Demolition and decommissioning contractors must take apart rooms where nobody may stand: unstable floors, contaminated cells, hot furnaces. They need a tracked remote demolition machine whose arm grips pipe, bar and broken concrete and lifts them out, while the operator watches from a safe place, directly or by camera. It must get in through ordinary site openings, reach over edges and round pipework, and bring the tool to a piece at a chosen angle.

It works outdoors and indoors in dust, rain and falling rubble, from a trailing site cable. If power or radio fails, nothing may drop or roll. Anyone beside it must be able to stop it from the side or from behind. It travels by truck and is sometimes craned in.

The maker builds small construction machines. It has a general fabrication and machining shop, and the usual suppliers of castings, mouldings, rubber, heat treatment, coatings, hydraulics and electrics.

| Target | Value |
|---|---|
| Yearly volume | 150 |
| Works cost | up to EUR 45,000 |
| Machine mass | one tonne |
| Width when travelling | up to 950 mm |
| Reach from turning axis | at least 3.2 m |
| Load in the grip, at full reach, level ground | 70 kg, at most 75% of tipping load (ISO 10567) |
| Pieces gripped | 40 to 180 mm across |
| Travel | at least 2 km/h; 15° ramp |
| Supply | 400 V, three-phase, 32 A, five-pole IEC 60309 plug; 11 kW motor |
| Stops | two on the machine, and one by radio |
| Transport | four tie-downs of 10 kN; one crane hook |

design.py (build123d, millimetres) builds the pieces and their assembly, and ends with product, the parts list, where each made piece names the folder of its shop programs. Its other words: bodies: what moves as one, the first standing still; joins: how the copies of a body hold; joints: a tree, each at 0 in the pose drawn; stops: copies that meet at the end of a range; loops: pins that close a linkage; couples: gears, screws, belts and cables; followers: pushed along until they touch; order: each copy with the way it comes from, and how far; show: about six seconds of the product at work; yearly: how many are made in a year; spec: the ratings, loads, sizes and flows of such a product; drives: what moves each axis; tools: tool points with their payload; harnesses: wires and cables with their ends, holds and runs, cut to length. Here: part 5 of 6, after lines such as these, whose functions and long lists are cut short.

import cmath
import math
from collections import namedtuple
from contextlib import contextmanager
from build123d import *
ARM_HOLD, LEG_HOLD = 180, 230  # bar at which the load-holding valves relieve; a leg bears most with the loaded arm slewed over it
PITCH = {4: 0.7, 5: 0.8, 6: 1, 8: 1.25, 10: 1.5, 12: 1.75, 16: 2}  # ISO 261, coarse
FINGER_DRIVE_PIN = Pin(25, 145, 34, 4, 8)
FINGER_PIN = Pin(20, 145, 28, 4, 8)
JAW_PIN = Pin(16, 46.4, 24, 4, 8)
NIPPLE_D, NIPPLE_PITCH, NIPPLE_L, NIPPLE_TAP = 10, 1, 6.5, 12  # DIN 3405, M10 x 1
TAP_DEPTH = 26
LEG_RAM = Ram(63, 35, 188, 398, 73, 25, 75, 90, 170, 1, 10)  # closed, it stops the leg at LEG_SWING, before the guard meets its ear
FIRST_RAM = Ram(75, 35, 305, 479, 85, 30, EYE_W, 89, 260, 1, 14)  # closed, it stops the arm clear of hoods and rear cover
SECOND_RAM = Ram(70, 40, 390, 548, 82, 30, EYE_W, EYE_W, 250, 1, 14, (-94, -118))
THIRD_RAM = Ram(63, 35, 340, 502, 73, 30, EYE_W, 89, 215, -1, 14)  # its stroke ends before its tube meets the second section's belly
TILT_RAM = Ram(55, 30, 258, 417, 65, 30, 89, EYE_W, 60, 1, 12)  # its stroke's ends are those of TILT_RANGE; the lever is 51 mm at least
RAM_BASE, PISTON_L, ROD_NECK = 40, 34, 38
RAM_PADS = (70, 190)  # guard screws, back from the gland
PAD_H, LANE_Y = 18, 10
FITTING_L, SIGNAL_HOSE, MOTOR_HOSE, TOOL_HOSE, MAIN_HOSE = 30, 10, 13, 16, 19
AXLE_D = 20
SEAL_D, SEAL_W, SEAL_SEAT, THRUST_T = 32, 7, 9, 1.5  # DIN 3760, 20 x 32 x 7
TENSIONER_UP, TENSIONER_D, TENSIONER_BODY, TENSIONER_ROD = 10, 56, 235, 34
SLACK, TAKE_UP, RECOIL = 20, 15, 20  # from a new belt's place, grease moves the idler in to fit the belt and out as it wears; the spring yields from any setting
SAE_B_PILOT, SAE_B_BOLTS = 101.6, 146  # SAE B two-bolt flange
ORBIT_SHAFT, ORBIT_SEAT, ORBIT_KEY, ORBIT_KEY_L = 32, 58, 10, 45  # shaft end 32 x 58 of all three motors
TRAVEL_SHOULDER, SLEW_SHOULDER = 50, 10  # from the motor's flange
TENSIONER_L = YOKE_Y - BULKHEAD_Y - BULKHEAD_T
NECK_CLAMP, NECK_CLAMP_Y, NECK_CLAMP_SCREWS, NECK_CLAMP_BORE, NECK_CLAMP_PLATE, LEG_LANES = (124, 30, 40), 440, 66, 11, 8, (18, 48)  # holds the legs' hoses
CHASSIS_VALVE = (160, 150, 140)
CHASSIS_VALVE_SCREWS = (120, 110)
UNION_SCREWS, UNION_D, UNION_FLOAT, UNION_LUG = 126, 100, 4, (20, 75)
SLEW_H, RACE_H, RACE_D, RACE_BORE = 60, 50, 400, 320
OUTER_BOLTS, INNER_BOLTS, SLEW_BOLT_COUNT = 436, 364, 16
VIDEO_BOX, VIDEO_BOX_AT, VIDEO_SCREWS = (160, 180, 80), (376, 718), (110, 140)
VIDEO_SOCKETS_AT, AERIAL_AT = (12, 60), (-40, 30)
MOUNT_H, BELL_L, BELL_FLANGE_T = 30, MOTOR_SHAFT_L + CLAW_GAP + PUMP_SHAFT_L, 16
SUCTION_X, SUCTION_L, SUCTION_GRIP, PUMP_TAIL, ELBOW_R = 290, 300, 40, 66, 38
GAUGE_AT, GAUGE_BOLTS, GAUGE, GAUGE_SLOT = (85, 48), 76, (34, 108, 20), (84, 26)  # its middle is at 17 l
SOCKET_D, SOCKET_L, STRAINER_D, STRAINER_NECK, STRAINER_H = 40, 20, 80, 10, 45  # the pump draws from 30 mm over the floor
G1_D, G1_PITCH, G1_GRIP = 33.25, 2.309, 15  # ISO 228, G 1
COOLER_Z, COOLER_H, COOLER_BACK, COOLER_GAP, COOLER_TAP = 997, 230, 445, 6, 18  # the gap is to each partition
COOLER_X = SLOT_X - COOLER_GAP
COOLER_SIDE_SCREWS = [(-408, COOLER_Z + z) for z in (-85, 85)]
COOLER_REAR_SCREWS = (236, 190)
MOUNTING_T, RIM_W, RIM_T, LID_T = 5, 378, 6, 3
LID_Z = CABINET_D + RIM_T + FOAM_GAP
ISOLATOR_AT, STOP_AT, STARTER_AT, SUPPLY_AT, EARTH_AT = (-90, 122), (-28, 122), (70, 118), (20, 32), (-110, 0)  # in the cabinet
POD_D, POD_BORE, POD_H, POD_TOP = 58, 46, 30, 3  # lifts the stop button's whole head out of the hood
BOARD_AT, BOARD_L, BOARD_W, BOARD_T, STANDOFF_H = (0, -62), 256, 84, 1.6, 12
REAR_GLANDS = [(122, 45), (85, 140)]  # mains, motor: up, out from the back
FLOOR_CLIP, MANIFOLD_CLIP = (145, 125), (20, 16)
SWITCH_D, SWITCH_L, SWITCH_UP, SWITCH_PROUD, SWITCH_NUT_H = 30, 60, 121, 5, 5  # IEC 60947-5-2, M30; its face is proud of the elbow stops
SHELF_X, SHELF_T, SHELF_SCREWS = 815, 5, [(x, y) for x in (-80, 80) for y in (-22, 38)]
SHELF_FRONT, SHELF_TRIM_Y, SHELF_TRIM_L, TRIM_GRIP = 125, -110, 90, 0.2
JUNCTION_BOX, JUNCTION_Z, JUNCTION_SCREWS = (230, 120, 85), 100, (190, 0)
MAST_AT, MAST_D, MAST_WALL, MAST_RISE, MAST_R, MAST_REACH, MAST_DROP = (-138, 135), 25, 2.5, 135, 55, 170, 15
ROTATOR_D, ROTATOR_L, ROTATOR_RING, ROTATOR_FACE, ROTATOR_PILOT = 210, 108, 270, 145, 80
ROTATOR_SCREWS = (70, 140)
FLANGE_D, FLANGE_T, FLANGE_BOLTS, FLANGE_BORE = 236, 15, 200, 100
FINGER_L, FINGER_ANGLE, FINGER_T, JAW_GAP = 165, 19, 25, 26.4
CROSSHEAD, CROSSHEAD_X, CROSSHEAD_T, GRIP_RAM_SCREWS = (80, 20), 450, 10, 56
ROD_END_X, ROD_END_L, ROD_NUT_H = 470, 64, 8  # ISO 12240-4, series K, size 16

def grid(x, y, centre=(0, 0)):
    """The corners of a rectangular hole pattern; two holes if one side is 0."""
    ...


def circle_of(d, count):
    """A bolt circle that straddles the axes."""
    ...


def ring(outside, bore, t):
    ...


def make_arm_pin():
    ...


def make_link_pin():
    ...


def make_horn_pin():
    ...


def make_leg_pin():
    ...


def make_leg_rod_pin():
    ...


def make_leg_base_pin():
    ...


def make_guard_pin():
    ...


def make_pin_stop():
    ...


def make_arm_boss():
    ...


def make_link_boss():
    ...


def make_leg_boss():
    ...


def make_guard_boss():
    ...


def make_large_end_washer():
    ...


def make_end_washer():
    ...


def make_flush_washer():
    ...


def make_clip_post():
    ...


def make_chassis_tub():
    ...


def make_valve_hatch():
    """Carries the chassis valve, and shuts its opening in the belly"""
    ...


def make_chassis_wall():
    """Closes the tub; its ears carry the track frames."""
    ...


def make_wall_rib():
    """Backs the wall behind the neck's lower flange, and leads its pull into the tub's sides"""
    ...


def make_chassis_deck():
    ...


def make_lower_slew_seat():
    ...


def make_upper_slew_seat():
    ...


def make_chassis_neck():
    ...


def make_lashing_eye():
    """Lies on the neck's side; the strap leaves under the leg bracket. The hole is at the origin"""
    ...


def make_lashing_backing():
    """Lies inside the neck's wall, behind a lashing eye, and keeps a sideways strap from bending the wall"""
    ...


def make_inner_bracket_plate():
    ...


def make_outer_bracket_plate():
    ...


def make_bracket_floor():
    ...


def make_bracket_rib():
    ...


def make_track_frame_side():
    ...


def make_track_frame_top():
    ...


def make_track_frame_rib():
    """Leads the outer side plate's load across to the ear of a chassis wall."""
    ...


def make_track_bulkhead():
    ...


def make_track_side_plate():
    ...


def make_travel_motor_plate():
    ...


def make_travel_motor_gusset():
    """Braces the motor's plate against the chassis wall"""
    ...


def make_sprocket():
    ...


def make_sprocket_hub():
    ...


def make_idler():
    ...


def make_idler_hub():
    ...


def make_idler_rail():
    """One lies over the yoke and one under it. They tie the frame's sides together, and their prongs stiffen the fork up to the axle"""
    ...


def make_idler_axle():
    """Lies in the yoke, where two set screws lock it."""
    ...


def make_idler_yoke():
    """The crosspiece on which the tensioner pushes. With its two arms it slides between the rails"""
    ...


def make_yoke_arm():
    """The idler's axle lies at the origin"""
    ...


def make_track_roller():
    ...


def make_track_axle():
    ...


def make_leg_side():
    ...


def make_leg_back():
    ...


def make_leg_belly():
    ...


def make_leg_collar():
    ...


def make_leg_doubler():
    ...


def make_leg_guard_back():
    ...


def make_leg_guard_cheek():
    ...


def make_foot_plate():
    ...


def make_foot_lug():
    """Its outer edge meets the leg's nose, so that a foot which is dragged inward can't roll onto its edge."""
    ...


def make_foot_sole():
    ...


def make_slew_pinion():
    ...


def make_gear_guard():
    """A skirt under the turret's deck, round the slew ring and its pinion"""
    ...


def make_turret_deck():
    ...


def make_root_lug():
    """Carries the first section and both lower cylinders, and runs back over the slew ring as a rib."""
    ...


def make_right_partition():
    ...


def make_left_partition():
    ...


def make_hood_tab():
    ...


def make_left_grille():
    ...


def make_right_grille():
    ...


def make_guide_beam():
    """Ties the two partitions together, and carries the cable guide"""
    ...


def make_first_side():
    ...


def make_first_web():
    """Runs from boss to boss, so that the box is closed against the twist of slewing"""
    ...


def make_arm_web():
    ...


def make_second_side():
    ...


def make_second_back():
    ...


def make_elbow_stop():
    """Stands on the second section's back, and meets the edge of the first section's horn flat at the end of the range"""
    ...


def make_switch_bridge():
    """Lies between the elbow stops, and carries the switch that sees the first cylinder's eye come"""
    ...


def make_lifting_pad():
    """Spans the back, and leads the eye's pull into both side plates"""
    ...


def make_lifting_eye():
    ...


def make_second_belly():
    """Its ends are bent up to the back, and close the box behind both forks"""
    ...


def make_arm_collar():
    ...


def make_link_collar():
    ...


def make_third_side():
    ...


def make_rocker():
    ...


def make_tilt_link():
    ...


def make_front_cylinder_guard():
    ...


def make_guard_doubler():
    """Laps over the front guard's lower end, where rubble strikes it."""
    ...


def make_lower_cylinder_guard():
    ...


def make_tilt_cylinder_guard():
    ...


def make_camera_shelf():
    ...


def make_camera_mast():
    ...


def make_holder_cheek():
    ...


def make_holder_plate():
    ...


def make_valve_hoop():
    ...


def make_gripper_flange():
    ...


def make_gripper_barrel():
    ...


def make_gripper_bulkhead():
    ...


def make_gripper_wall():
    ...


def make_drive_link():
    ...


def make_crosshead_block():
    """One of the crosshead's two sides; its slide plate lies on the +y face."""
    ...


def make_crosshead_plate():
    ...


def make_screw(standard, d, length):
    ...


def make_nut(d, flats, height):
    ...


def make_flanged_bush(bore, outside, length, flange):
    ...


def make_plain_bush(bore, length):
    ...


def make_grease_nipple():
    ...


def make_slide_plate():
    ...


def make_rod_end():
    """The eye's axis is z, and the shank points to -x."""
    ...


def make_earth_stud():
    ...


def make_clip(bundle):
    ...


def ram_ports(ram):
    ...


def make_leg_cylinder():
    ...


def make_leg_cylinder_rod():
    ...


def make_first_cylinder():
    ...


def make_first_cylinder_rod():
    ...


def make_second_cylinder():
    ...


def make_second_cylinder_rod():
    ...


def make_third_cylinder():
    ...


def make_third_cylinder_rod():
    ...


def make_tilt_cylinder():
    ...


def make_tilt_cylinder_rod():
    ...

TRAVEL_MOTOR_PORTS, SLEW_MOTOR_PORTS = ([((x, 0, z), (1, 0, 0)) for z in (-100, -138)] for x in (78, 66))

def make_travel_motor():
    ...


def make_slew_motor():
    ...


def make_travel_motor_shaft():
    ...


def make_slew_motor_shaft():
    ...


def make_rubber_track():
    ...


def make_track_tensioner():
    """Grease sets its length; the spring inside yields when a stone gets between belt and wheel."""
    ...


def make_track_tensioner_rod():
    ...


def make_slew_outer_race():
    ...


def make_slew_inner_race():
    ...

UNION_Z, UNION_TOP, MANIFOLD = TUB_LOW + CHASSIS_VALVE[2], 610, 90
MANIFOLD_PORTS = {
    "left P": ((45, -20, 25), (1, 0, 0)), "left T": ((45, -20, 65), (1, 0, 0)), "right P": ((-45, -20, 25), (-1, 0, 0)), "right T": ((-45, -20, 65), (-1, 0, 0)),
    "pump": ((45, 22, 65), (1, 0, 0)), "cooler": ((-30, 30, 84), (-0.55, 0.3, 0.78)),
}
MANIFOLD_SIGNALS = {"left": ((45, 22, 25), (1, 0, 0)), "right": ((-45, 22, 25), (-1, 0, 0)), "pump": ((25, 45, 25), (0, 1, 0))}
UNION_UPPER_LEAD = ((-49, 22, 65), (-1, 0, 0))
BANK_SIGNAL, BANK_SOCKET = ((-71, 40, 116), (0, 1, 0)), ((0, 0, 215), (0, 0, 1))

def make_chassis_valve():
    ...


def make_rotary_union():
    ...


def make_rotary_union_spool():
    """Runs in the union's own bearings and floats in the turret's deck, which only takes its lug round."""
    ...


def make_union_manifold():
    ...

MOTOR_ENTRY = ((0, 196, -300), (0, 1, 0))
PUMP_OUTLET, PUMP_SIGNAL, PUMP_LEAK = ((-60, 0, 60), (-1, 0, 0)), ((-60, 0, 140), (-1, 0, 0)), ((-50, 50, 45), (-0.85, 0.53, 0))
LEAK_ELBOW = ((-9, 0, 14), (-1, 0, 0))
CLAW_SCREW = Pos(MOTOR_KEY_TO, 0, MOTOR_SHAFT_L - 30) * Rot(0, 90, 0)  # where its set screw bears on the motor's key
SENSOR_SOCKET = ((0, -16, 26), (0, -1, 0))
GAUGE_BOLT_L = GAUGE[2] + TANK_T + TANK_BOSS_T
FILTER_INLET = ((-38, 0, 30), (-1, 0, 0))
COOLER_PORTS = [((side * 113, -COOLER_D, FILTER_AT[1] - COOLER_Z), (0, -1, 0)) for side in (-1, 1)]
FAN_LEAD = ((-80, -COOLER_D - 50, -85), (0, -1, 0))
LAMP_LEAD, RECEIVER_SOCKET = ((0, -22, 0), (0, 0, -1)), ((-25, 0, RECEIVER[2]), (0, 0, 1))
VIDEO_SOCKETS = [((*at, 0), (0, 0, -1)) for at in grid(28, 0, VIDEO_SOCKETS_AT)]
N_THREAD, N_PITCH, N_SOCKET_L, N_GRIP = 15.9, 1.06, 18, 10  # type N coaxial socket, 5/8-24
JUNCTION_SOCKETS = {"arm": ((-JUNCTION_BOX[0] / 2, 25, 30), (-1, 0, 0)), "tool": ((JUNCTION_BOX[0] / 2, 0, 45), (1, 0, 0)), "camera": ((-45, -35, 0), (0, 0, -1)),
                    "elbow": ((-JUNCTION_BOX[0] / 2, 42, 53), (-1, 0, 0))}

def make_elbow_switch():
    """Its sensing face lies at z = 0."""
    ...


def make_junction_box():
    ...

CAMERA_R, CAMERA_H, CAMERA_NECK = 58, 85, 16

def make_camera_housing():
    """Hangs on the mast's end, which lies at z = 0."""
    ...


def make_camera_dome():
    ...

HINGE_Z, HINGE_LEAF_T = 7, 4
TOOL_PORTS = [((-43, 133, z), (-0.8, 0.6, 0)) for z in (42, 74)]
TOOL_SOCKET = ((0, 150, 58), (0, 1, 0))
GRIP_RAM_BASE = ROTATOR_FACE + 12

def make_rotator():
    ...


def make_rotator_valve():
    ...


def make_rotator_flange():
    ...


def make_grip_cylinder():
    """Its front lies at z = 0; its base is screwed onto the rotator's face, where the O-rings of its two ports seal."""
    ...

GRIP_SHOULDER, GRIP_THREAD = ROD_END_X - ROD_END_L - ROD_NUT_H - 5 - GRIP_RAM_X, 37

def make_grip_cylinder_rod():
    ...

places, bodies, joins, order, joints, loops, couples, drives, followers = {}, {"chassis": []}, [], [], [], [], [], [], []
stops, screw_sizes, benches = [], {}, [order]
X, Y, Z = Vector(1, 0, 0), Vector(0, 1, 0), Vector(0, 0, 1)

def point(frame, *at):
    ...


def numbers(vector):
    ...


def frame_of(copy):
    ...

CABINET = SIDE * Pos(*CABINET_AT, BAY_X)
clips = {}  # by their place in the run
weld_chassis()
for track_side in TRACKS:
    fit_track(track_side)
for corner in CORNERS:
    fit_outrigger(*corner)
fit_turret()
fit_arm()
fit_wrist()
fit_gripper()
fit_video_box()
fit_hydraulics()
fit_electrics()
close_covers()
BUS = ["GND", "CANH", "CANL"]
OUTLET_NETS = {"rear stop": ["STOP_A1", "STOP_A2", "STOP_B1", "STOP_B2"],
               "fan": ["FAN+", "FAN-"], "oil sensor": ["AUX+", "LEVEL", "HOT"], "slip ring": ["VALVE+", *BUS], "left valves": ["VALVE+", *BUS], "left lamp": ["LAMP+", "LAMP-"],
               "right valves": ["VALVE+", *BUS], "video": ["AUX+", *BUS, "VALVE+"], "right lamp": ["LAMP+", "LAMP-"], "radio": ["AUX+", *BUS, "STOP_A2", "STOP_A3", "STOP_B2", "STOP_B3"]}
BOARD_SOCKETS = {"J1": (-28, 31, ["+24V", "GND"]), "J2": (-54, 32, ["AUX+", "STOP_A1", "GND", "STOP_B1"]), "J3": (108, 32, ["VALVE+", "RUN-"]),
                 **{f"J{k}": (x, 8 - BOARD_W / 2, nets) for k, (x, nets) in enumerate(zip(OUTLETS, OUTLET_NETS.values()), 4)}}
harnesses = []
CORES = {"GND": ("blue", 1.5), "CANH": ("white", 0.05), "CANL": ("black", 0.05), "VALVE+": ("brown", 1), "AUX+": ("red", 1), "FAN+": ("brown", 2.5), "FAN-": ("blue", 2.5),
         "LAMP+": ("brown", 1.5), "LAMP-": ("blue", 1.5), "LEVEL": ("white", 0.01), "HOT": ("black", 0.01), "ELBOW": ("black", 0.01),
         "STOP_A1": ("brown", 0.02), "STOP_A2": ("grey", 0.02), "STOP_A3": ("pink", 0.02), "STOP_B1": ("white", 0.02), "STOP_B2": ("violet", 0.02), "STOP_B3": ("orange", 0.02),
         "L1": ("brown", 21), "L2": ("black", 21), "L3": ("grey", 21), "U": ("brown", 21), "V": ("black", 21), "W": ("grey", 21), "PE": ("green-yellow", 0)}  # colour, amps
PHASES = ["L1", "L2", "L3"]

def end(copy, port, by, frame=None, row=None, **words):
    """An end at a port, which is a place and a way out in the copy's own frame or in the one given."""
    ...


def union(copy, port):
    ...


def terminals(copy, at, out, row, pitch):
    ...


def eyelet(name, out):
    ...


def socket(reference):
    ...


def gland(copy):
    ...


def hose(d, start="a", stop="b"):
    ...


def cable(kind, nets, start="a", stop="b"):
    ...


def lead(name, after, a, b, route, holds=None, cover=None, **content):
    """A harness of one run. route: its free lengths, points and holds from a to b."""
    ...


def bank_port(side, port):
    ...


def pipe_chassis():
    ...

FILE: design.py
def pipe_turret():
    head = {name: union("Union manifold-1", port) for name, port in MANIFOLD_PORTS.items()}
    cooler, after = [union("Oil cooler-1", port) for port in COOLER_PORTS], "Cap screw M8x20-3"
    for name, a, b, route in (
        ("pump line", union("Piston pump-1", PUMP_OUTLET), head["pump"], [290, [210, 70, 700]]),
        ("right pressure", head["right P"], bank_port(-1, "P"), [550, [-230, -50, 610], [-320, -200, 610]]),
        ("right return", head["right T"], bank_port(-1, "T"), [460, [-160, -60, 650], [-184, -190, 612]]),
        ("left pressure", head["left P"], bank_port(1, "P"), [450, [155, -55, 665], [186, -140, 685], [184, -270, 665]]),
        ("left return", head["left T"], bank_port(1, "T"), [525, [190, -55, 705], [275, -135, 725], [322, -270, 700]]),
        ("cooler line", head["cooler"], cooler[0], [465, [-85, 95, 830], [-108, 210, 955]]),
        ("filter line", cooler[1], union("Return filter-1", FILTER_INLET), [113]),
    ):
        lead(name, after, a, b, route, cables=[hose(MAIN_HOSE)])
    for name, far, route in (
        ("left", union("Valve bank-2", BANK_SIGNAL), [535, [160, 5, 635], [205, -70, 665], [205, -170, 705], [186, -290, 695]]),
        ("right", union("Valve bank-1", BANK_SIGNAL), [605, [-240, 0, 635], [-335, -180, 645]]),
        ("pump", union("Piston pump-1", PUMP_SIGNAL), [400, [70, 128, 640], [140, 135, 650], [275, 128, 685]]),
    ):
        lead(name + " load signal", after, union("Union manifold-1", MANIFOLD_SIGNALS[name]), far, route, cables=[hose(SIGNAL_HOSE)])
    lead("leak oil", after, union("Piston pump-1", PUMP_LEAK), union("Leak oil elbow-1", LEAK_ELBOW), [133], cables=[hose(MOTOR_HOSE)])
    for line, port in zip("AB", SLEW_MOTOR_PORTS):
        lead("slew " + line, after, bank_port(1, line + "1"), union("Slew motor-1", port), [305], cables=[hose(MOTOR_HOSE)])


def pipe_arm():
    def ram_ends(piece, ram):
        return sorted((union(piece + "-1", port) for port in ram_ports(ram)), key=lambda port: port["at"][0])

    after, d = "Cap screw M8x20-3", FIRST_RAM.hose
    first, second, third, tilt = (ram_ends(name + " cylinder", ram) for name, ram in (("First", FIRST_RAM), ("Second", SECOND_RAM), ("Third", THIRD_RAM), ("Tilt", TILT_RAM)))
    for name, a, b, route in (
        ("first cylinder A", bank_port(-1, "A3"), first[1], [640, [-215, -235, 675], [-135, -115, 690], [-10, -95, 745]]),
        ("first cylinder B", bank_port(-1, "B3"), first[0], [610, [-230, -240, 695], [-150, -120, 700], [-50, -105, 765]]),
    ):
        lead(name, after, a, b, route, cables=[hose(d)])
    harnesses.append({
        "name": "second cylinder", "after": after,
        "ends": {"A2": bank_port(1, "A2"), "B2": bank_port(1, "B2"), "second A": second[0], "second B": second[1]},
        "holds": {"deck": clips["deck", 1], "fork": {"at": numbers(Vector(clips["deck", 1]["at"]) + Y * 30), "along": [0, 1, 0]}},
        "runs": [["A2", 460, [283, -240, 608], [257, -175, 603], [192, -148, 602], [126, -175, 603], "fork"],
                 ["B2", 465, [283, -240, 635], [257, -175, 624], [192, -148, 620], [126, -175, 619], "fork"], ["fork", 30, "deck"],
                 ["deck", 535, [99, -417, 586], [101, -535, 631], [97, -529, 758], "second A"], ["deck", 535, [112, -417, 586], [118, -535, 631], [118, -529, 758], "second B"]],
        "cables": [hose(d, "A2", "second A"), hose(d, "B2", "second B")],
    })
    harnesses.append({
        "name": "arm, right", "after": after,
        "ends": {**{port: bank_port(-1, port) for port in ("A1", "B1", "A2", "B2")}, "third A": third[0], "third B": third[1], "tilt A": tilt[0], "tilt B": tilt[1],
                 "video": end("Video box-1", VIDEO_SOCKETS[1], "M12 8"), "junction": end("Junction box-1", JUNCTION_SOCKETS["arm"], "M12 8")},
        "holds": {name: clips[name, -1] for name in ("root", "first", "second low", "second high")},
        "runs": [["A1", 450, [-301, -270, 624], [-273, -199, 630], [-202, -170, 642], [-131, -199, 660], "root"],
                 ["B1", 445, [-301, -270, 657], [-273, -199, 658], [-202, -170, 662], [-131, -199, 675], "root"],
                 ["A2", 400, [-269, -270, 624], [-245, -213, 630], [-186, -189, 642], [-127, -213, 660], "root"],
                 ["B2", 395, [-269, -270, 657], [-245, -213, 658], [-186, -189, 662], [-127, -213, 675], "root"],
                 ["video", 445, [-270, -400, 790], [-230, -270, 750], [-160, -215, 705], "root"],
                 {"via": ["root", 500, [-108, -396, 718], [-106, -395, 836], [-102, -292, 908], "first"], "cover": "spiral"},
                 {"via": ["first", 535, [-112, -64, 1104], [-116, -104, 1259], "second low"], "cover": "spiral"},
                 ["second low", 455, [-120, -380, 1330], [-112, -480, 1270], [-60, -570, 1283], "third A"], ["second low", 505, [-120, -370, 1315], [-105, -460, 1235], [-10, -550, 1268], "third B"],
                 ["second low", 435, [-105, -430, 1450], "junction"], ["second low", 440, "second high"],
                 ["second high", 790, [-112, -870, 1645], [-75, -965, 1815], [-40, -1070, 1885], "tilt A"], ["second high", 775, [-100, -880, 1660], [-45, -965, 1820], [10, -1070, 1885], "tilt B"]],
        "cables": [hose(d, "A1", "third A"), hose(d, "B1", "third B"), hose(TILT_RAM.hose, "A2", "tilt A"), hose(TILT_RAM.hose, "B2", "tilt B"),
                   {"kind": "8x0.34 screened robot cable", "d": 7.2, "from": "video", "to": "junction", "amps": 1}],
    })
    harnesses.append({
        "name": "arm, tool", "after": after,
        "ends": {"A3": bank_port(1, "A3"), "B3": bank_port(1, "B3"), "tool A": union("Rotator valve-1", TOOL_PORTS[0]), "tool B": union("Rotator valve-1", TOOL_PORTS[1]),
                 "junction": end("Junction box-1", JUNCTION_SOCKETS["tool"], "M12 4"), "selector": end("Rotator valve-1", TOOL_SOCKET, "M12 4")},
        "holds": {"third": clips["third", -1], **{name: clips[name, 1] for name in ("root", "first", "second low", "second high")}},
        "runs": [["A3", 655, [360, -207, 600], [324, -114, 596], [232, -76, 606], [139, -114, 630], "root"],
                 ["B3", 650, [360, -207, 635], [324, -114, 624], [232, -76, 628], [139, -114, 650], "root"],
                 {"via": ["root", 535, [110, -366, 692], [106, -396, 812], [102, -298, 900], "first"], "cover": "spiral"},
                 {"via": ["first", 535, [112, -64, 1104], [116, -104, 1259], "second low"], "cover": "spiral"}, ["second low", 440, "second high"],
                 {"via": ["second high", 1130, [120, -950, 1680], [110, -1120, 1820], [20, -1180, 1920], [-95, -1170, 1840], [-105, -1155, 1660], "third"], "cover": "grey sleeve"},
                 ["junction", 530, [-125, -980, 1790], [-130, -1110, 1680], "third"],
                 ["third", 900, [-118, -1350, 1450], [-130, -1520, 1400], [-135, -1670, 1345], "tool A"], ["third", 930, [-135, -1350, 1460], [-150, -1540, 1405], [-145, -1710, 1345], "tool B"],
                 ["third", 900, [-115, -1400, 1470], [-80, -1580, 1430], [-20, -1710, 1465], [0, -1770, 1390], "selector"]],
        "cables": [hose(TOOL_HOSE, "A3", "tool A"), hose(TOOL_HOSE, "B3", "tool B"), cable("4x0.5 screened robot cable", ["VALVE+", *BUS], "junction", "selector")],
    })
    lead("elbow switch", after, end("Elbow switch-1", ((0, 0, SWITCH_L), Z), "lead"), end("Junction box-1", JUNCTION_SOCKETS["elbow"], "M12 3"),
         [235, "low", 208, "high", 180], {"low": clips["back", 1], "high": clips["back", 2]}, cables=[cable("3x0.34 cable", ["AUX+", "GND", "ELBOW"])])
    mast = frame_of("Camera mast-1")
    through = [numbers(point(mast, x, 0, z)) for x, z in ((MAST_REACH - 16, MAST_RISE + 39), (MAST_REACH / 2, MAST_RISE + MAST_R), (16, MAST_RISE + 39), (0, MAST_RISE - 20), (0, 0))]
    lead("camera", "Camera set screw-1", end("Camera housing-1", ((0, 0, 0), Z), "lead"), end("Junction box-1", JUNCTION_SOCKETS["camera"], "M12 4", fitted_in_place=True),
         [565, *through, numbers(point(mast, 8, 45, -72))], cables=[{"kind": "4x0.25 screened cable", "d": 5.3, "from": "a", "to": "b", "amps": 0.4}])


def wire_cabinet():
    switch, starter, supply, after = "Main switch-1", "Motor starter-1", "Power supply-1", "Cap screw M3x8-1"

    def wires(size, *cores):
        return [[net, f"a.{k}", f"b.{k}", f"{size} mm2 {colour}", amps] for k, (net, colour, amps) in enumerate(cores, 1)]

    lead("switch to starter", after, terminals(switch, (-60, 122, 40), X, Y, 14), terminals(starter, (20, 122, 40), -X, Y, 14), [73], wires=wires(6, *((net, *CORES[net]) for net in PHASES)))
    lead("switch to power supply", after, terminals(switch, (-80, 92, 50), -Y, Z, 8), terminals(supply, (-40, 32, 50), -X, Z, 8), [75],
         wires=wires(6, *((net, CORES[net][0], 0.5) for net in (*PHASES, "PE"))))
    lead("earth", after, terminals(switch, (-110, 92, 20), -Y, X, 8), eyelet("mains", Z), [80], wires=wires(6, ("PE", *CORES["PE"])))
    lead("frame earth", "@cabinet", eyelet("outside", -Z), eyelet("frame", -Z), [130], wires=wires(6, ("PE", *CORES["PE"])))
    lead("lid earth", after, eyelet("inside", Z), eyelet("lid", Z), [190], wires=wires(6, ("PE", *CORES["PE"])))
    lead("24 V", after, terminals(supply, (-28, 10, 80), -Y, X, 6), socket("J1"), [70], cover="sleeve", wires=wires(2.5, ("+24V", "red", 10.5), ("GND", "blue", 10.5)))
    lead("contactor coil", after, terminals(starter, (108, 88, 70), -Y, X, 6), socket("J3"), [140], cover="sleeve", wires=wires(0.75, ("VALVE+", "brown", 0.3), ("RUN-", "blue", 0.3)))
    lead("stop button", after, terminals("Stop button-1", (*STOP_AT, LID_Z + LID_T + POD_H - 44), -Z, X, 5), socket("J2"), [305, *(numbers(point(CABINET, *at)) for at in ((-45, 80, 118), (-60, 0, 140)))],
         cover="sleeve", wires=wires(0.75, *((net, CORES[net][0], 0.02) for net in BOARD_SOCKETS["J2"][2])))
    lead("mains", "Mains plug-1", end("Mains plug-1", ((0, 0, 0), Z), "lead"), terminals(switch, (-120, 122, 45), -X, Y, 9),
         [265, "clamp 3", 80, "clamp 2", 325, "clamp 1", 490, [0, 400, 1150], [-30, 325, 1138], [-137, 250, 1095], "cabinet", 48],
         {"cabinet": gland("Mains gland-1"), **{f"clamp {k}": clips["mains", k] for k in (1, 2, 3)}}, cables=[{**cable("4x6 rubber cable", [*PHASES, "PE"]), "d": 14.8}])
    harnesses.append({
        "name": "motor", "after": "@cabinet",
        "ends": {"motor": end("Electric motor-1", MOTOR_ENTRY, "lead"), "starter": terminals(starter, (20, 104, 85), -X, Y, 8), "stud": eyelet("motor", Z),
                 "jacket": {"by": "strip", "body": "turret", "at": numbers(point(CABINET, -138, *REAR_GLANDS[1])), "along": numbers(-Y)}},
        "holds": {"cabinet": gland("Motor gland-1")},
        "runs": [["motor", 235, [-255, 250, 1000], "cabinet", 35, "jacket"], ["jacket", 175, "starter"], ["jacket", 95, "stud"]],
        "cables": [cable("4x4 cable", ["U", "V", "W", "PE"], "motor", "jacket")],
        "wires": [[net, f"jacket.{k}", to, f"4 mm2 {CORES[net][0]}", CORES[net][1]] for k, (net, to) in enumerate((("U", "starter.1"), ("V", "starter.2"), ("W", "starter.3"), ("PE", "stud.1")), 1)],
    })


def wire_turret():
    """Three looms and the slip ring's lead leave the cabinet's floor. Each cable has a gland of its own."""
    bus, pair_of = "4x0.5 twisted-pair cable", "2x0.75 cable"
    units = {
        "rear stop": ("4x0.5 cable", end("Rear stop button-1", ((0, 0, -44), -Z), "lead")),
        "fan": (pair_of, end("Oil cooler-1", FAN_LEAD, "lead")),
        "oil sensor": ("3x0.75 cable", end("Oil sensor-1", SENSOR_SOCKET, "M12 3")),
        "slip ring": (bus, end("Union manifold-1", UNION_UPPER_LEAD, "lead")),
        "left valves": (bus, end("Valve bank-2", BANK_SOCKET, "M12 4", exit=numbers(Y), keyed="red label")),
        "left lamp": (pair_of, end("Work lamp-2", LAMP_LEAD, "lead")),
        "right valves": (bus, end("Valve bank-1", BANK_SOCKET, "M12 4", exit=numbers(Y), keyed="green label")),
        "video": ("5x0.5 twisted-pair cable", end("Video box-1", VIDEO_SOCKETS[0], "M12 5")),
        "right lamp": (pair_of, end("Work lamp-1", LAMP_LEAD, "lead")),
        "radio": ("8x0.25 twisted-pair cable", end("Radio receiver-1", RECEIVER_SOCKET, "M12 8")),
    }

    def loom(title, names, holds, *runs):
        outlets = {name: list(OUTLET_NETS).index(name) + 1 for name in names}
        harnesses.append({
            "name": title, "after": "@rear cover",
            "ends": {name: units[name][1] for name in names} | {name + " plug": socket(f"J{k + 3}") for name, k in outlets.items()},
            "holds": {name: clips[name] for name in holds} | {name + " gland": gland(f"Signal gland-{k}") for name, k in outlets.items()},
            "runs": [*([name + " plug", 72, name + " gland"] for name in names), *runs],
            "cables": [cable(units[name][0], OUTLET_NETS[name], name + " plug", name) for name in names],
        })

    def sleeved(*via):
        return {"via": list(via), "cover": "sleeve"}

    loom("slip ring", ["slip ring"], [], ["slip ring gland", 170, [-125, 12, 682], "slip ring"])
    loom("rear loom", ["rear stop", "fan"], ["post", "tail"],
         ["rear stop gland", 98, "post"], ["fan gland", 110, "post"], sleeved("post", 275, [-150, 138, 760], [-135, 170, 850], "tail"), ["tail", 115, "fan"], ["tail", 220, [-85, 320, 862], "rear stop"])
    crossing = {"oil sensor": (205, 14), "left valves": (208, -28), "left lamp": (215, -48)}
    loom("left loom", crossing, ["manifold", "bay", "left riser"],
         *(sleeved(name + " gland", length, [-120, y, 706], "manifold") for name, (length, y) in crossing.items()),
         sleeved("manifold", 305, [135, -15, 718], [165, -80, 765], "bay"), ["bay", 305, "left valves"], ["bay", 190, [180, -222, 840], "oil sensor"], ["bay", 150, "left riser", 160, "left lamp"])
    front = {"right valves": (200, -88), "video": (185, -106), "right lamp": (175, -122), "radio": (165, -138)}
    clips["fork"] = {"at": numbers(Vector(clips["floor"]["at"]) - Y * 20), "along": numbers(Y)}
    loom("right loom", front, ["floor", "fork", "right riser"],
         *([name + " gland", length, [-205, y, 708], "floor"] for name, (length, y) in front.items()), ["floor", 20, "fork"],
         ["fork", 245, "right valves"], ["fork", 220, "video"], ["fork", 180, "radio"], ["fork", 235, [-210, -255, 800], "right riser", 160, "right lamp"])


pipe_chassis()
pipe_turret()
pipe_arm()
wire_cabinet()
wire_turret()


# ---------------------------------------------------------------- bill of materials

YELLOW, GREY, BLACK, RED, SILVER = "#e9a10e paint", "#45484e paint", "#202124 paint", "#e2401c paint", "#a4a5a6 paint"
S355, S235, PIN_STEEL = "structural steel S355", "mild steel S235", "alloy steel 42CrMo4"


def made(material, finish, *names):
    return {name: {"folder": name.lower().replace(" ", "_"), "material": material, "finish": finish} for name in names}


def tapped(d, mouths, into, pitch=None, male=False):
    """Threads that start at mouths and run by the vector into."""
    pitch = pitch or PITCH[d]
    return [{"male": male, "d": d, "pitch": pitch, "from": numbers(Vector(at)), "to": numbers(Vector(at) + into)} for at in mouths]


def at_height(z, pattern):
    return [(*at, z) for at in pattern]


def unit(name, finish, grams, threads=(), material="steel"):
    return {"bought": name, "material": material, "finish": finish, "grams": grams, **({"threads": threads} if threads else {})}


def ram_unit(piece, ram, finish, grams, pads=0, hold=ARM_HOLD):
    name = f"hydraulic cylinder {ram.bore}/{ram.rod} x {ram.stroke}, bushed eyes for {ram.pin} mm pins, load-holding valve that relieves at {hold} bar"
    mouths = [(ram.closed - ROD_NECK - back, pads * (ram.tube / 2 + PAD_H), 0) for back in RAM_PADS if pads]
    return {piece: unit(name, finish, grams[0], tapped(8, mouths, Y * -14 * pads)), piece + " rod": unit(name, "chrome", grams[1])}


TRAVEL_MOTOR = "hydraulic orbital wheel motor 250 cm3, 560 N m, shaft 32 on tapered roller bearings, 14 kN radial, with spring-applied disc brake 600 N m and brake valve"
SLEW_MOTOR = "hydraulic orbital motor 160 cm3, 360 N m, SAE A, shaft 32, with spring-applied disc brake 400 N m, crossover relief and brake valve"
TENSIONER = f"grease track tensioner {TENSIONER_D}, set from {TENSIONER_L - SLACK} to {TENSIONER_L + TAKE_UP} long, with enclosed recoil spring, 8 kN preload, {RECOIL} mm travel"
SLEW_RING = "slewing ring bearing, four-point ball 400, sealed, external gear module 4 x 120"
UNION = "hydraulic rotary union, 3 passages, 250 bar, with 4-way slip ring 10 A"
MAIN_MOTOR = "IEC induction motor 132M B35, 11 kW, 1450 rpm, 400 V, 21 A, with thermistor"
PUMP = "load-sensing axial piston pump 28 cm3, SAE B, 180 bar"  # set to 165 bar and 34 l/min, which take 11 kW
ROTATOR = "hydraulic rotator motor 500 N m, with its own bearing, spring-applied disc brake 500 N m, two oil passages and CAN selector valve 24 V"
GRIP_RAM = "hydraulic block cylinder 40/22 x 36, O-ring ports in its base, load-holding valve, 180 bar"
STOP_BUTTON = "emergency stop mushroom switch, latching, for a 22 mm hole, two NC contacts 24 V 3 A"
CAMERA = "pendant dome camera 24 V 8 W, IP66, with lead"
LAMP = "work lamp 24 V 35 W, IP67, with lead"
FLAP_HINGE = "torque hinge 60 x 66, 0.8 N m, tapped M4"
ORIGIN = [(0, 0, 0)]

pieces = {
    **made(S355, GREY, "Chassis tub", "Chassis wall", "Wall rib", "Chassis deck", "Chassis neck", "Inner bracket plate", "Outer bracket plate", "Bracket floor", "Bracket rib", "Lashing eye", "Lashing backing",
           "Leg boss", "Guard boss", "Track frame side", "Track frame top", "Track frame rib", "Track bulkhead", "Travel motor plate", "Idler yoke", "Yoke arm", "Idler hub", "Sprocket hub",
           "Idler rail", "Travel motor gusset", "Valve hatch", "Lower slew seat", "Upper slew seat", "Guide beam", "Bell foot",
           "Turret deck", "Root lug", "Right partition", "Left partition", "Right grille", "Left grille", "Hood tab",
           "Gripper flange", "Gripper bulkhead", "Gripper wall", "Crosshead block", "Front cylinder guard", "Guard doubler", "Lower cylinder guard", "Tilt cylinder guard"),
    **made("wear steel 450 HB", GREY, "Sprocket", "Idler", "Crosshead plate"),
    **made("wear steel 450 HB", BLACK, "Jaw pad"),
    **made(S355, YELLOW, "Leg side", "Leg back", "Leg belly", "Leg collar", "Leg doubler", "Foot lug", "First section side", "First section web", "Second section side", "Second section back", "Second section belly",
           "Third section side", "Arm web", "Arm boss", "Link boss", "Arm collar", "Link collar", "Clip post", "Rocker", "Tilt link", "Jaw side", "Jaw core",
           "Pin stop", "Rear cover", "Cable guide", "Relief eye", "Elbow stop", "Switch bridge", "Lifting pad", "Lifting eye"),  # stops and bosses take the colour of their weldment
    **made(S355, BLACK, "Holder plate", "Holder cheek", "Camera shelf"),
    **made(S355, RED, "Gripper cheek", "Cheek rib"),
    **made(S355, SILVER, "Gripper barrel"),
    **made(S355, YELLOW, "Large end washer", "End washer", "Flush washer"),
    **made(S355, "zinc steel", "Finger drive link", "Finger guide link"),
    **made(S235, YELLOW, "Leg guard back", "Leg guard cheek", "Foot plate", "Track side plate", "Lamp tray", "Panel flap", "Button pod"),
    **made(S235, GREY, "Bracket cover", "Tank shell", "Tank front", "Tank rear", "Tank back", "Tank spigot", "Tank boss", "Tank cover ring", "Tank cover", "Hose tail", "Belly cover", "Gear guard"),
    **made(S235, "steel", "Filter pad"),
    **made(S235, SILVER, "Cabinet body", "Cabinet roof", "Cabinet floor", "Cabinet rim", "Mounting plate", "Cabinet lid", "Lid spacer", "Camera mast", "Hood keeper"),
    **made(S235, BLACK, "Valve hoop"),
    **made(PIN_STEEL, "zinc steel", "Arm pin", "Link pin", "Horn pin", "Leg rod pin", "Leg base pin", "Guard pin", "Finger drive pin", "Finger pin", "Jaw pin", "Crank pin"),
    **made(PIN_STEEL, YELLOW, "Leg pin"),

    **made(PIN_STEEL, "chrome", "Track axle", "Idler axle"),
    **made(PIN_STEEL, "blackened steel", "Slew pinion"),
    **made("steel C45", BLACK, "Track roller", "Finger spacer", "Guide spacer"),
    **made("ASA", "#e9a10e plastic", "Right hood", "Left hood"),
    **made("rubber NBR", "black rubber", "Foot sole", "Tank gasket"),
    **made("foam", "black rubber", "Lid gasket", "Switch gasket"),
    **made("FR4", "green", "Control board"),
    **{piece: {"bought": f"{standard} M{d}x{length}"} for piece, (standard, d, length) in screw_sizes.items()},
    **ram_unit("Leg cylinder", LEG_RAM, BLACK, (5800, 3900), hold=LEG_HOLD),
    **ram_unit("First cylinder", FIRST_RAM, BLACK, (9200, 5400)),
    **ram_unit("Second cylinder", SECOND_RAM, BLACK, (10000, 6900), pads=-1),
    **ram_unit("Third cylinder", THIRD_RAM, YELLOW, (6900, 4900), pads=-1),
    **ram_unit("Tilt cylinder", TILT_RAM, BLACK, (4900, 3900), pads=1),
    "Travel motor": unit(TRAVEL_MOTOR, BLACK, 13500, material="cast iron"),
    "Travel motor shaft": unit(TRAVEL_MOTOR, "steel", 1800, tapped(10, [(0, 0, TRAVEL_SHOULDER + ORBIT_SEAT)], Z * -TAP_DEPTH)),
    "Slew motor": unit(SLEW_MOTOR, BLACK, 10000, material="cast iron"),
    "Slew motor shaft": unit(SLEW_MOTOR, "steel", 1400, tapped(10, [(0, 0, SLEW_SHOULDER + ORBIT_SEAT)], Z * -TAP_DEPTH)),
    "Rubber track": unit("rubber track belt 180 x 72 x 37, steel cord and cores", "black rubber", 28000, material="rubber"),
    "Track tensioner": unit(TENSIONER, "zinc steel", 3200, tapped(12, ORIGIN, X * 20)),
    "Track tensioner rod": unit(TENSIONER, "chrome", 1050, tapped(12, [(TENSIONER_L, 0, 0)], X * -TAP_DEPTH)),
    "Slew outer race": unit(SLEW_RING, "steel", 19500),
    "Slew inner race": unit(SLEW_RING, "steel", 17500, tapped(12, at_height(SLEW_H, circle_of(INNER_BOLTS, SLEW_BOLT_COUNT)), Z * -TAP_DEPTH)),
    "Chassis valve": unit("hydraulic valve block, 6 proportional load-sensing spools for tracks and legs, CAN driver 24 V", "steel", 16000,
                          tapped(8, grid(*CHASSIS_VALVE_SCREWS), Z * 16) + tapped(8, at_height(CHASSIS_VALVE[2], circle_of(UNION_SCREWS, 4)), Z * -16)),
    "Rotary union": unit(UNION, "zinc steel", 7500),
    "Rotary union spool": unit(UNION, "steel", 7000, tapped(10, at_height(UNION_TOP - UNION_Z, grid(0, 64)), Z * -TAP_DEPTH)),
    "Union manifold": unit("hydraulic distributor head for the rotary union, 6 ports G1/2, 3 load-signal ports with shuttle valves", "zinc steel", 4600, tapped(6, [(*MANIFOLD_CLIP, MANIFOLD)], Z * -12)),
    "Valve bank": unit("hydraulic valve bank, 3 proportional load-sensing sections, relief valve, shock and refill valves 180 bar on all ports, CAN driver 24 V", BLACK, 13000),
    "Electric motor": unit(MAIN_MOTOR, "#35587c paint", 50000, material="aluminium"),
    "Motor rotor": unit(MAIN_MOTOR, "steel", 22000),
    "Bell housing": unit(f"bell housing 300 x {BELL_L}, IEC FF265 to SAE B", "aluminium", 4000, tapped(12, at_height(BELL_L, grid(0, SAE_B_BOLTS)), Z * -20), "aluminium"),
    "Pump coupling": unit("claw coupling size 38, keyed hubs 38 x 45 and 22.2 x 30, 99 long", "steel", 2400, tapped(8, [CLAW_SCREW.position], X * 18)),
    "Piston pump": unit(PUMP, BLACK, 13000, material="cast iron"),
    "Pump shaft": unit(PUMP, "steel", 3000),
    "Motor mount": unit("rubber buffer mount 44 x 30 M10, stud 11 mm and tapped hole", "black rubber", 110, tapped(10, ORIGIN, Z * -11, male=True) + tapped(10, [(0, 0, MOUNT_H)], Z * -13)),
    "Suction hose": unit(f"suction hose DN32 x {SUCTION_L}, NBR", "black rubber", 240, material="rubber NBR"),
    "Suction elbow": unit("butt-weld elbow EN 10253, 90 degrees, 33.7 x 3.2", GREY, 145, material=S235),
    "Suction socket": unit("weld half socket EN 10241, G 1, 40 x 20", "steel", 70, tapped(G1_D, [(0, 0, SOCKET_L)], Z * -SOCKET_L, G1_PITCH), S235),
    "Suction strainer": unit("flat suction strainer 50 l/min, 125 micron, G 1", "stainless steel", 260, tapped(G1_D, ORIGIN, Z * -G1_GRIP, G1_PITCH, True), "stainless steel 304"),
    "Level gauge": unit("oil level sight gauge with thermometer and seals, bolts 76 apart", "aluminium", 130, material="aluminium"),
    "Gauge bolt": unit("hollow bolt M12 x 1.5 of the sight gauge, with its seal", "zinc steel", 40, tapped(12, [(0, 0, -GAUGE[2])], Z * (GAUGE[2] - GAUGE_BOLT_L), 1.5, True)),
    "Hose clamp": unit("worm-drive hose clip 32 to 50 mm, band 9", "stainless steel", 8, material="stainless steel 304"),
    "Filler cap": unit("breather filler cap, clamp-on for a 32 mm neck", "black plastic", 80, material="PA6"),
    "Oil sensor": unit("oil level and temperature switch 24 V, M12 plug", "stainless steel", 90, tapped(12, ORIGIN, Z * -12, 1.5, True), "stainless steel 304"),
    "Drain plug": unit("screw plug DIN908 M12x1.5, steel, hexagon socket 6", "zinc steel", 13, tapped(12, ORIGIN, Z * -12, 1.5, True)),
    "Leak oil elbow": unit("hydraulic swivel elbow M12 x 1.5", "zinc steel", 80, tapped(12, ORIGIN, Z * -12, 1.5, True)),
    "Copper ring": unit("copper sealing washer DIN 7603 A, 12 x 15.5 x 1.5", "copper", 1, material="copper"),
    "Return filter": unit("in-tank return filter 60 l/min, 10 micron, for a side wall, with shut-off valve and flange seal", "aluminium", 1100, material="aluminium"),
    "Oil cooler": unit("oil cooler 3 kW with guarded fan 24 V 60 W", BLACK, 6500, material="aluminium", threads=tapped(8, [(x, 0, z) for x, z in grid(*COOLER_REAR_SCREWS)], Y * -16)
                       + [thread for side in (-1, 1) for thread in tapped(8, [(side * COOLER_X, -x - COOLER_BACK, z - COOLER_Z) for x, z in COOLER_SIDE_SCREWS], X * -COOLER_TAP * side)]),
    "Rotator": unit(ROTATOR, GREY, 15000, tapped(16, grid(*ROTATOR_SCREWS), Z * 28)),
    "Rotator flange": unit(ROTATOR, "zinc steel", 17000, tapped(10, at_height(ROTATOR_FACE, circle_of(FLANGE_BOLTS, 8)), Z * -TAP_DEPTH)
                           + tapped(8, at_height(GRIP_RAM_BASE, grid(GRIP_RAM_SCREWS, GRIP_RAM_SCREWS)), Z * -20)),
    "Rotator valve": unit(ROTATOR, "zinc steel", 2200),
    "Grip cylinder": unit(GRIP_RAM, "steel", 3400),
    "Grip cylinder rod": unit(GRIP_RAM, "chrome", 780, tapped(16, [(0, 0, GRIP_SHOULDER)], Z * GRIP_THREAD, male=True)),
    "Rod end": unit("rod end ISO 12240-4 K 16, female M16, maintenance-free, 45 kN", "zinc steel", 220, tapped(16, [(-ROD_END_L, 0, 0)], X * 28)),
    "Rod lock nut": {"bought": "ISO4035 M16"},
    "Slide plate": unit("self-lubricating bronze slide plate 75 x 28 x 5, countersunk for M6", "bronze", 80, material="bronze"),
    "Main switch": unit("main switch and circuit breaker 400 V 25 A, 3 poles and PE terminal, rotary handle", "grey plastic", 520, material="PA6"),
    "Motor starter": unit("soft starter 400 V 11 kW with line contactor 24 V, overload and phase-sequence relay", "grey plastic", 1300, material="PA6"),
    "Power supply": unit("power supply 3 x 400 V to 24 V 300 W, fused", "aluminium", 1100, material="aluminium"),
    "Stop button": unit(STOP_BUTTON, "red plastic", 60, tapped(22, ORIGIN, Z * -14, 1, True), "PA6"),
    "Rear stop button": unit(STOP_BUTTON + ", sealed IP67, with lead", "red plastic", 70, tapped(22, ORIGIN, Z * -14, 1, True), "PA6"),
    "Stop button nut": unit("panel nut M22 x 1", "black plastic", 4, tapped(22, ORIGIN, Z * 6, 1), "PA6"),
    "Elbow switch": unit("inductive proximity switch M30 x 1.5, flush, 15 mm, PNP NC 24 V, IP69K, with lead", "stainless steel", 130, tapped(SWITCH_D, ORIGIN, Z * (SWITCH_L - 8), 1.5, True), "stainless steel 304"),
    "Switch nut": unit("sensor locknut M30 x 1.5", "stainless steel", 16, tapped(SWITCH_D, ORIGIN, Z * SWITCH_NUT_H, 1.5), "stainless steel 304"),
    "Radio receiver": unit("radio control receiver 24 V 5 W, CAN, two monitored stop contacts, with aerial", "black plastic", 450, material="PA6"),
    "Video box": unit("video transmitter 24 V 15 W in a die-cast box 160 x 180 x 80, IP66, with aerial socket", "#aeb0a6 paint", 2200,
                      tapped(6, grid(*VIDEO_SCREWS), Z * 12) + tapped(N_THREAD, [AERIAL_AT], Z * -N_SOCKET_L, N_PITCH, True), "aluminium"),
    "Video aerial": unit("whip aerial 2.4 GHz with angled type N plug", "black plastic", 60, tapped(N_THREAD, ORIGIN, Z * -N_GRIP, N_PITCH), "PA6"),
    "Junction box": unit("camera and tool interface 24 V with CAN switch input, in a die-cast box 230 x 120 x 85, IP66", "#c4c7c4 paint", 1900, tapped(6, grid(*JUNCTION_SCREWS), Z * 12), "aluminium"),
    "Camera housing": unit(CAMERA, "white paint", 1000, tapped(6, [(MAST_D / 2, 0, CAMERA_NECK / 2)], X * 8), "aluminium"),
    "Camera dome": unit(CAMERA, "#20262c plastic", 200, material="PC"),
    "Work lamp": unit(LAMP, "aluminium", 420, tapped(6, grid(140, 0), Z * 11), "aluminium"),
    "Lamp lens": unit(LAMP, "white plastic", 90, material="glass"),
    "Mains plug": unit("IEC 60309 plug 400 V 32 A, five poles, with cord grip", "red plastic", 280, material="PA6"),
    "Lead clamp": unit("cable clamp DIN 3015, two halves with rubber insert and cover plate, for 15 mm", "black plastic", 60, material="PA6"),
    "Snap hook": unit("snap hook DIN 5299 C, 80 x 8, 230 kg", "zinc steel", 65),
    "Cable grip": unit("lace-up cable grip with one eye, for cable 18 to 25 mm, woven steel wire, 10 kN", "zinc steel", 120),
    "Leg hose clamp": unit("four-line hose clamp, two halves with tapped steel cover plate, for 10 mm hose", "black plastic", 250,
                           tapped(6, at_height(NECK_CLAMP[2], grid(NECK_CLAMP_SCREWS, 0)), Z * -NECK_CLAMP_PLATE), "PA6"),
    "Mains gland": unit("cable gland M25 x 1.5, cable 13 to 17 mm, IP68", "black plastic", 22, tapped(25, ORIGIN, Z * -9, 1.5, True), "PA6"),
    "Motor gland": unit("cable gland M25 x 1.5, cable 9 to 13 mm, IP68", "black plastic", 22, tapped(25, ORIGIN, Z * -9, 1.5, True), "PA6"),
    "Signal gland": unit("cable gland M12 x 1.5, cable 3.5 to 7 mm, IP68", "black plastic", 5, tapped(12, ORIGIN, Z * -9, 1.5, True), "PA6"),
    "Gland nut": unit("gland locknut M25 x 1.5", "black plastic", 4, tapped(25, ORIGIN, Z * 6, 1.5), "PA6"),
    "Earth stud": unit("earthing weld stud M6 x 18 with collar", "steel", 8, tapped(6, [(0, 0, 4)], Z * 14, male=True), S235),
    "Earth lock washer": unit("spring lock washer M6, DIN 127 B, 6.1 x 11.8 x 1.6", "zinc steel", 1),
    "Hood washer": unit("large washer ISO7093 M8, 24 x 2, black zinc steel", "blackened steel", 6),
    "Cooler washer": unit("large washer ISO7093 M8, 24 x 2, black zinc steel", "blackened steel", 6),
    "Cooler bush": unit("flanged rubber isolator bush 12 x 20 x 13, flange 26", "black rubber", 4, material="rubber NBR"),
    "Cooler sleeve": unit("steel spacer sleeve 8.4 x 12 x 18", "zinc steel", 8),
    "Edge trim": unit("rubber edge trim, U section for a 6 mm wall, 1.4 m", "black rubber", 100, material="rubber EPDM"),
    "Shelf trim": unit(f"rubber edge trim, self-gripping U section for a {SHELF_T} mm wall, {SHELF_TRIM_L} mm", "black rubber", 6, material="rubber EPDM"),
    "Mast grommet": unit("rubber grommet plug for a 20 mm bore, 20 x 12 x 8", "black rubber", 2, material="rubber EPDM"),
    "Mains grommet": unit("rubber grommet for a 90 mm hole in a 6 mm wall, bore 80", "black rubber", 18, material="rubber EPDM"),
    "Earth nut": {"bought": "ISO4032 M6"},
    "Motor flange nut": {"bought": "ISO4032 M12"},
    "Grease nipple": unit("flush grease nipple DIN 3405 A, M10 x 1", "zinc steel", 5, tapped(NIPPLE_D, ORIGIN, Z * -NIPPLE_L, NIPPLE_PITCH, True)),
    "Flap knob": unit("mushroom knob 21 mm, tapped insert M4", "black plastic", 5, tapped(4, ORIGIN, Z * 8), "PA6"),
    "Board standoff": {"bought": f"STANDOFF M3x{STANDOFF_H}"},
    "Crank roller": unit("hardened steel bush DIN 179, 18 x 26 x 16", "steel", 35),
    "Crank roller bush": unit("self-lubricating composite bush 16 x 18 x 15", "bronze", 6, material="bronze"),
    "Small end washer": unit("heavy washer DIN 6340 M8, 23 x 4, hardened zinc steel", "zinc steel", 11),
    "Arm bush": unit("flanged composite bush 40 x 44 x 26, flange 53", "bronze", 64, material="bronze"),
    "Link bush": unit("flanged composite bush 30 x 34 x 26, flange 42", "bronze", 46, material="bronze"),
    "Wheel bush": unit("flanged composite bush 20 x 23 x 21.5, flange 30", "bronze", 19, material="bronze"),
    "Wheel seal": unit("shaft seal DIN 3760 AS, 20 x 32 x 7, NBR, with dust lip", "black rubber", 6, material="rubber NBR"),
    "Wheel thrust washer": unit("bronze thrust washer 20 x 42 x 1.5", "bronze", 14, material="bronze"),
    "Finger bush": unit("self-lubricating composite bush 16 x 18 x 25", "bronze", 10, material="bronze"),
    "Guide link bush": unit("self-lubricating composite bush 20 x 23 x 25", "bronze", 19, material="bronze"),
    "Drive link bush": unit("self-lubricating composite bush 25 x 28 x 25", "bronze", 24, material="bronze"),
    "Flap hinge": unit(FLAP_HINGE, BLACK, 55, tapped(4, at_height(-HINGE_Z, grid(40, 0, (0, -24))), Z * HINGE_LEAF_T), "zinc"),
    "Flap hinge leaf": unit(FLAP_HINGE, BLACK, 55, tapped(4, at_height(2.5 - HINGE_Z, grid(40, 0, (0, 24))), Z * HINGE_LEAF_T), "zinc"),
    **{f"Hose clip {d}": unit(f"hose and cable clip {d} mm, rubber-lined steel loop, M6", "zinc steel", grams) for d, grams in ((5, 5), (6, 6), (13, 10), (15, 11), (24, 20), (28, 20), (34, 20))},
}


def copies(piece, shape):
    return [place * shape for place in places[piece]]


def screw_copies(piece):
    return copies(piece, make_screw(*screw_sizes[piece]))


if __name__ == "__main__":
    assembly = Compound(children=[
        *copies("Chassis tub", make_chassis_tub()),  # Chassis tub
        *copies("Chassis wall", make_chassis_wall()),  # Chassis wall
        *copies("Wall rib", make_wall_rib()),  # Wall rib
        *copies("Chassis deck", make_chassis_deck()),  # Chassis deck
        *copies("Lower slew seat", make_lower_slew_seat()),  # Lower slew seat
        *copies("Track frame top", make_track_frame_top()),  # Track frame top
        *copies("Track bulkhead", make_track_bulkhead()),  # Track bulkhead
        *copies("Track frame rib", make_track_frame_rib()),  # Track frame rib
        *copies("Track frame side", make_track_frame_side()),  # Track frame side
        *copies("Idler rail", make_idler_rail()),  # Idler rail
        *copies("Travel motor plate", make_travel_motor_plate()),  # Travel motor plate
        *copies("Travel motor gusset", make_travel_motor_gusset()),  # Travel motor gusset
        *copies("Chassis neck", make_chassis_neck()),  # Chassis neck
        *copies("Lashing eye", make_lashing_eye()),  # Lashing eye
        *copies("Lashing backing", make_lashing_backing()),  # Lashing backing
        *copies("Inner bracket plate", make_inner_bracket_plate()),  # Inner bracket plate
        *copies("Bracket floor", make_bracket_floor()),  # Bracket floor
        *copies("Bracket rib", make_bracket_rib()),  # Bracket rib
        *copies("Leg boss", make_leg_boss()),  # Leg boss
        *copies("Guard boss", make_guard_boss()),  # Guard boss
        *copies("Outer bracket plate", make_outer_bracket_plate()),  # Outer bracket plate
        *copies("Pin stop", make_pin_stop()),  # Pin stop
        *copies("Link bush", make_flanged_bush(30, 34, 26, 42)),  # Link bush
        *copies("Valve hatch", make_valve_hatch()),  # Valve hatch
        *copies("Chassis valve", make_chassis_valve()),  # Chassis valve
        *screw_copies("Bolt M8x16, thread lock"),  # Bolt M8x16, thread lock
        *copies("Leg cylinder", make_leg_cylinder()),  # Leg cylinder
        *copies("Leg cylinder rod", make_leg_cylinder_rod()),  # Leg cylinder rod
        *copies("Leg base pin", make_leg_base_pin()),  # Leg base pin
        *copies("Grease nipple", make_grease_nipple()),  # Grease nipple
        *copies("Flush washer", make_flush_washer()),  # Flush washer
        *screw_copies("Flush screw, thread lock"),  # Flush screw, thread lock
        *copies("Leg back", make_leg_back()),  # Leg back
        *copies("Leg side", make_leg_side()),  # Leg side
        *copies("Leg belly", make_leg_belly()),  # Leg belly
        *copies("Leg collar", make_leg_collar()),  # Leg collar
        *copies("Leg doubler", make_leg_doubler()),  # Leg doubler
        *copies("Leg pin", make_leg_pin()),  # Leg pin
        *copies("End washer", make_end_washer()),  # End washer
        *screw_copies("Pin bolt, thread lock"),  # Pin bolt, thread lock
        *copies("Leg rod pin", make_leg_rod_pin()),  # Leg rod pin
        *copies("Foot plate", make_foot_plate()),  # Foot plate
        *copies("Foot lug", make_foot_lug()),  # Foot lug
        *copies("Foot sole", make_foot_sole()),  # Foot sole
        *copies("Leg guard back", make_leg_guard_back()),  # Leg guard back
        *copies("Leg guard cheek", make_leg_guard_cheek()),  # Leg guard cheek
        *copies("Guard pin", make_guard_pin()),  # Guard pin
        *copies("Small end washer", ring(23, 8.4, 4)),  # Small end washer
        *screw_copies("Small pin bolt, thread lock"),  # Small pin bolt, thread lock
        *copies("Travel motor", make_travel_motor()),  # Travel motor
        *copies("Travel motor shaft", make_travel_motor_shaft()),  # Travel motor shaft
        *screw_copies("Cap screw M12x25"),  # Cap screw M12x25
        *copies("Sprocket hub", make_sprocket_hub()),  # Sprocket hub
        *copies("Sprocket", make_sprocket()),  # Sprocket
        *copies("Track tensioner", make_track_tensioner()),  # Track tensioner
        *copies("Track tensioner rod", make_track_tensioner_rod()),  # Track tensioner rod
        *copies("Idler yoke", make_idler_yoke()),  # Idler yoke
        *copies("Yoke arm", make_yoke_arm()),  # Yoke arm
        *screw_copies("Axle set screw, thread lock"),  # Axle set screw, thread lock
        *copies("Idler hub", make_idler_hub()),  # Idler hub
        *copies("Idler", make_idler()),  # Idler
        *copies("Wheel bush", make_flanged_bush(20, 23, 21.5, 30)),  # Wheel bush
        *copies("Wheel seal", ring(SEAL_D, AXLE_D - 0.2, SEAL_W)),  # Wheel seal
        *copies("Wheel thrust washer", ring(42, AXLE_D + 0.2, THRUST_T)),  # Wheel thrust washer
        *copies("Idler axle", make_idler_axle()),  # Idler axle
        *copies("Track axle", make_track_axle()),  # Track axle
        *copies("Track roller", make_track_roller()),  # Track roller
        *copies("Rubber track", make_rubber_track()),  # Rubber track
        *copies("Track side plate", make_track_side_plate()),  # Track side plate
        *screw_copies("Side plate screw"),  # Side plate screw
        *copies("Rotary union", make_rotary_union()),  # Rotary union
        *copies("Rotary union spool", make_rotary_union_spool()),  # Rotary union spool
        *screw_copies("Cap screw M8x25"),  # Cap screw M8x25
        *copies("Slew outer race", make_slew_outer_race()),  # Slew outer race
        *copies("Slew inner race", make_slew_inner_race()),  # Slew inner race
        *screw_copies("Cap screw M12x55"),  # Cap screw M12x55
        *screw_copies("Cap screw M12x45"),  # Cap screw M12x45
        *copies("Turret deck", make_turret_deck()),  # Turret deck
        *copies("Upper slew seat", make_upper_slew_seat()),  # Upper slew seat
        *copies("Root lug", make_root_lug()),  # Root lug
        *copies("Right partition", make_right_partition()),  # Right partition
        *copies("Right grille", make_right_grille()),  # Right grille
        *copies("Hood tab", make_hood_tab()),  # Hood tab
        *copies("Left partition", make_left_partition()),  # Left partition
        *copies("Left grille", make_left_grille()),  # Left grille
        *copies("Guide beam", make_guide_beam()),  # Guide beam
        *copies("Gear guard", make_gear_guard()),  # Gear guard
        *copies("Earth stud", make_earth_stud()),  # Earth stud
        *copies("Earth lock washer", ring(11.8, 6.1, 1.6)),  # Earth lock washer
        *copies("Earth nut", make_nut(6, 10, 5.2)),  # Earth nut
        *copies("Slew motor", make_slew_motor()),  # Slew motor
        *copies("Slew motor shaft", make_slew_motor_shaft()),  # Slew motor shaft
        *copies("Slew pinion", make_slew_pinion()),  # Slew pinion
        *screw_copies("Cap screw M12x30"),  # Cap screw M12x30
        *screw_copies("Cap screw M8x20"),  # Cap screw M8x20
        *copies("Union manifold", make_union_manifold()),  # Union manifold
        *screw_copies("Cap screw M10x110"),  # Cap screw M10x110
        *copies("Hose clip 34", make_clip(34)),  # Hose clip 34
        *copies("Hose clip 28", make_clip(28)),  # Hose clip 28
        *screw_copies("Clip screw"),  # Clip screw
        *copies("Hose clip 24", make_clip(24)),  # Hose clip 24
        *copies("First section side", make_first_side()),  # First section side
        *copies("First section web", make_first_web()),  # First section web
        *copies("Arm boss", make_arm_boss()),  # Arm boss
        *copies("Arm web", make_arm_web()),  # Arm web
        *copies("Clip post", make_clip_post()),  # Clip post
        *copies("Arm bush", make_flanged_bush(40, 44, 26, 53)),  # Arm bush
        *copies("First cylinder", make_first_cylinder()),  # First cylinder
        *copies("First cylinder rod", make_first_cylinder_rod()),  # First cylinder rod
        *copies("Horn pin", make_horn_pin()),  # Horn pin
        *copies("Second section side", make_second_side()),  # Second section side
        *copies("Second section back", make_second_back()),  # Second section back
        *copies("Second section belly", make_second_belly()),  # Second section belly
        *copies("Elbow stop", make_elbow_stop()),  # Elbow stop
        *copies("Switch bridge", make_switch_bridge()),  # Switch bridge
        *copies("Lifting pad", make_lifting_pad()),  # Lifting pad
        *copies("Lifting eye", make_lifting_eye()),  # Lifting eye
        *copies("Elbow switch", make_elbow_switch()),  # Elbow switch
        *copies("Switch nut", make_nut(SWITCH_D, 36, SWITCH_NUT_H)),  # Switch nut
        *copies("Hose clip 5", make_clip(5)),  # Hose clip 5
        *copies("Arm collar", make_arm_collar()),  # Arm collar
        *copies("Link collar", make_link_collar()),  # Link collar
        *copies("Arm pin", make_arm_pin()),  # Arm pin
        *copies("Large end washer", make_large_end_washer()),  # Large end washer
        *copies("Link pin", make_link_pin()),  # Link pin
        *copies("Second cylinder", make_second_cylinder()),  # Second cylinder
        *copies("Second cylinder rod", make_second_cylinder_rod()),  # Second cylinder rod
        *copies("Front cylinder guard", make_front_cylinder_guard()),  # Front cylinder guard
        *copies("Guard doubler", make_guard_doubler()),  # Guard doubler
        *screw_copies("Cover screw, thread lock"),  # Cover screw, thread lock
        *copies("Camera shelf", make_camera_shelf()),  # Camera shelf
        *copies("Camera mast", make_camera_mast()),  # Camera mast
        *copies("Mast grommet", ring(MAST_D - 2 * MAST_WALL + 0.1, 12, 8)),  # Mast grommet
        *copies("Junction box", make_junction_box()),  # Junction box
        *screw_copies("Cap screw M6x14"),  # Cap screw M6x14
        *copies("Camera housing", make_camera_housing()),  # Camera housing
        *copies("Camera dome", make_camera_dome()),  # Camera dome
        *screw_copies("Camera set screw"),  # Camera set screw
        *copies("Third cylinder", make_third_cylinder()),  # Third cylinder
        *copies("Third cylinder rod", make_third_cylinder_rod()),  # Third cylinder rod
        *copies("Third section side", make_third_side()),  # Third section side
        *copies("Link boss", make_link_boss()),  # Link boss
        *copies("Lower cylinder guard", make_lower_cylinder_guard()),  # Lower cylinder guard
        *copies("Holder plate", make_holder_plate()),  # Holder plate
        *copies("Holder cheek", make_holder_cheek()),  # Holder cheek
        *copies("Valve hoop", make_valve_hoop()),  # Valve hoop
        *copies("Rotator", make_rotator()),  # Rotator
        *copies("Rotator flange", make_rotator_flange()),  # Rotator flange
        *copies("Rotator valve", make_rotator_valve()),  # Rotator valve
        *screw_copies("Bolt M16x40"),  # Bolt M16x40
        *copies("Tilt link", make_tilt_link()),  # Tilt link
        *copies("Tilt cylinder", make_tilt_cylinder()),  # Tilt cylinder
        *copies("Tilt cylinder rod", make_tilt_cylinder_rod()),  # Tilt cylinder rod
        *copies("Rocker", make_rocker()),  # Rocker
        *copies("Tilt cylinder guard", make_tilt_cylinder_guard()),  # Tilt cylinder guard
        *copies("Gripper flange", make_gripper_flange()),  # Gripper flange
        *copies("Gripper barrel", make_gripper_barrel()),  # Gripper barrel
        *copies("Gripper bulkhead", make_gripper_bulkhead()),  # Gripper bulkhead
        *copies("Gripper wall", make_gripper_wall()),  # Gripper wall
        *copies("Grip cylinder", make_grip_cylinder()),  # Grip cylinder
        *copies("Grip cylinder rod", make_grip_cylinder_rod()),  # Grip cylinder rod
        *screw_copies("Cap screw M8x120"),  # Cap screw M8x120
        *copies("Rod lock nut", make_nut(16, 24, ROD_NUT_H)),  # Rod lock nut
        *copies("Rod end", make_rod_end()),  # Rod end
        *copies("Crosshead block", make_crosshead_block()),  # Crosshead block
        *copies("Crosshead plate", make_crosshead_plate()),  # Crosshead plate
        *copies("Slide plate", make_slide_plate()),  # Slide plate
        *screw_copies("Slide screw, thread lock"),  # Slide screw, thread lock
        *copies("Finger drive link", make_drive_link()),  # Finger drive link
        *copies("Drive link bush", make_plain_bush(FINGER_DRIVE_PIN.d, FINGER_T)),  # Drive link bush
        *copies("Guide link bush", make_plain_bush(FINGER_PIN.d, FINGER_T)),  # Guide link bush
        *copies("Finger bush", make_plain_bush(JAW_PIN.d, FINGER_T)),  # Finger bush
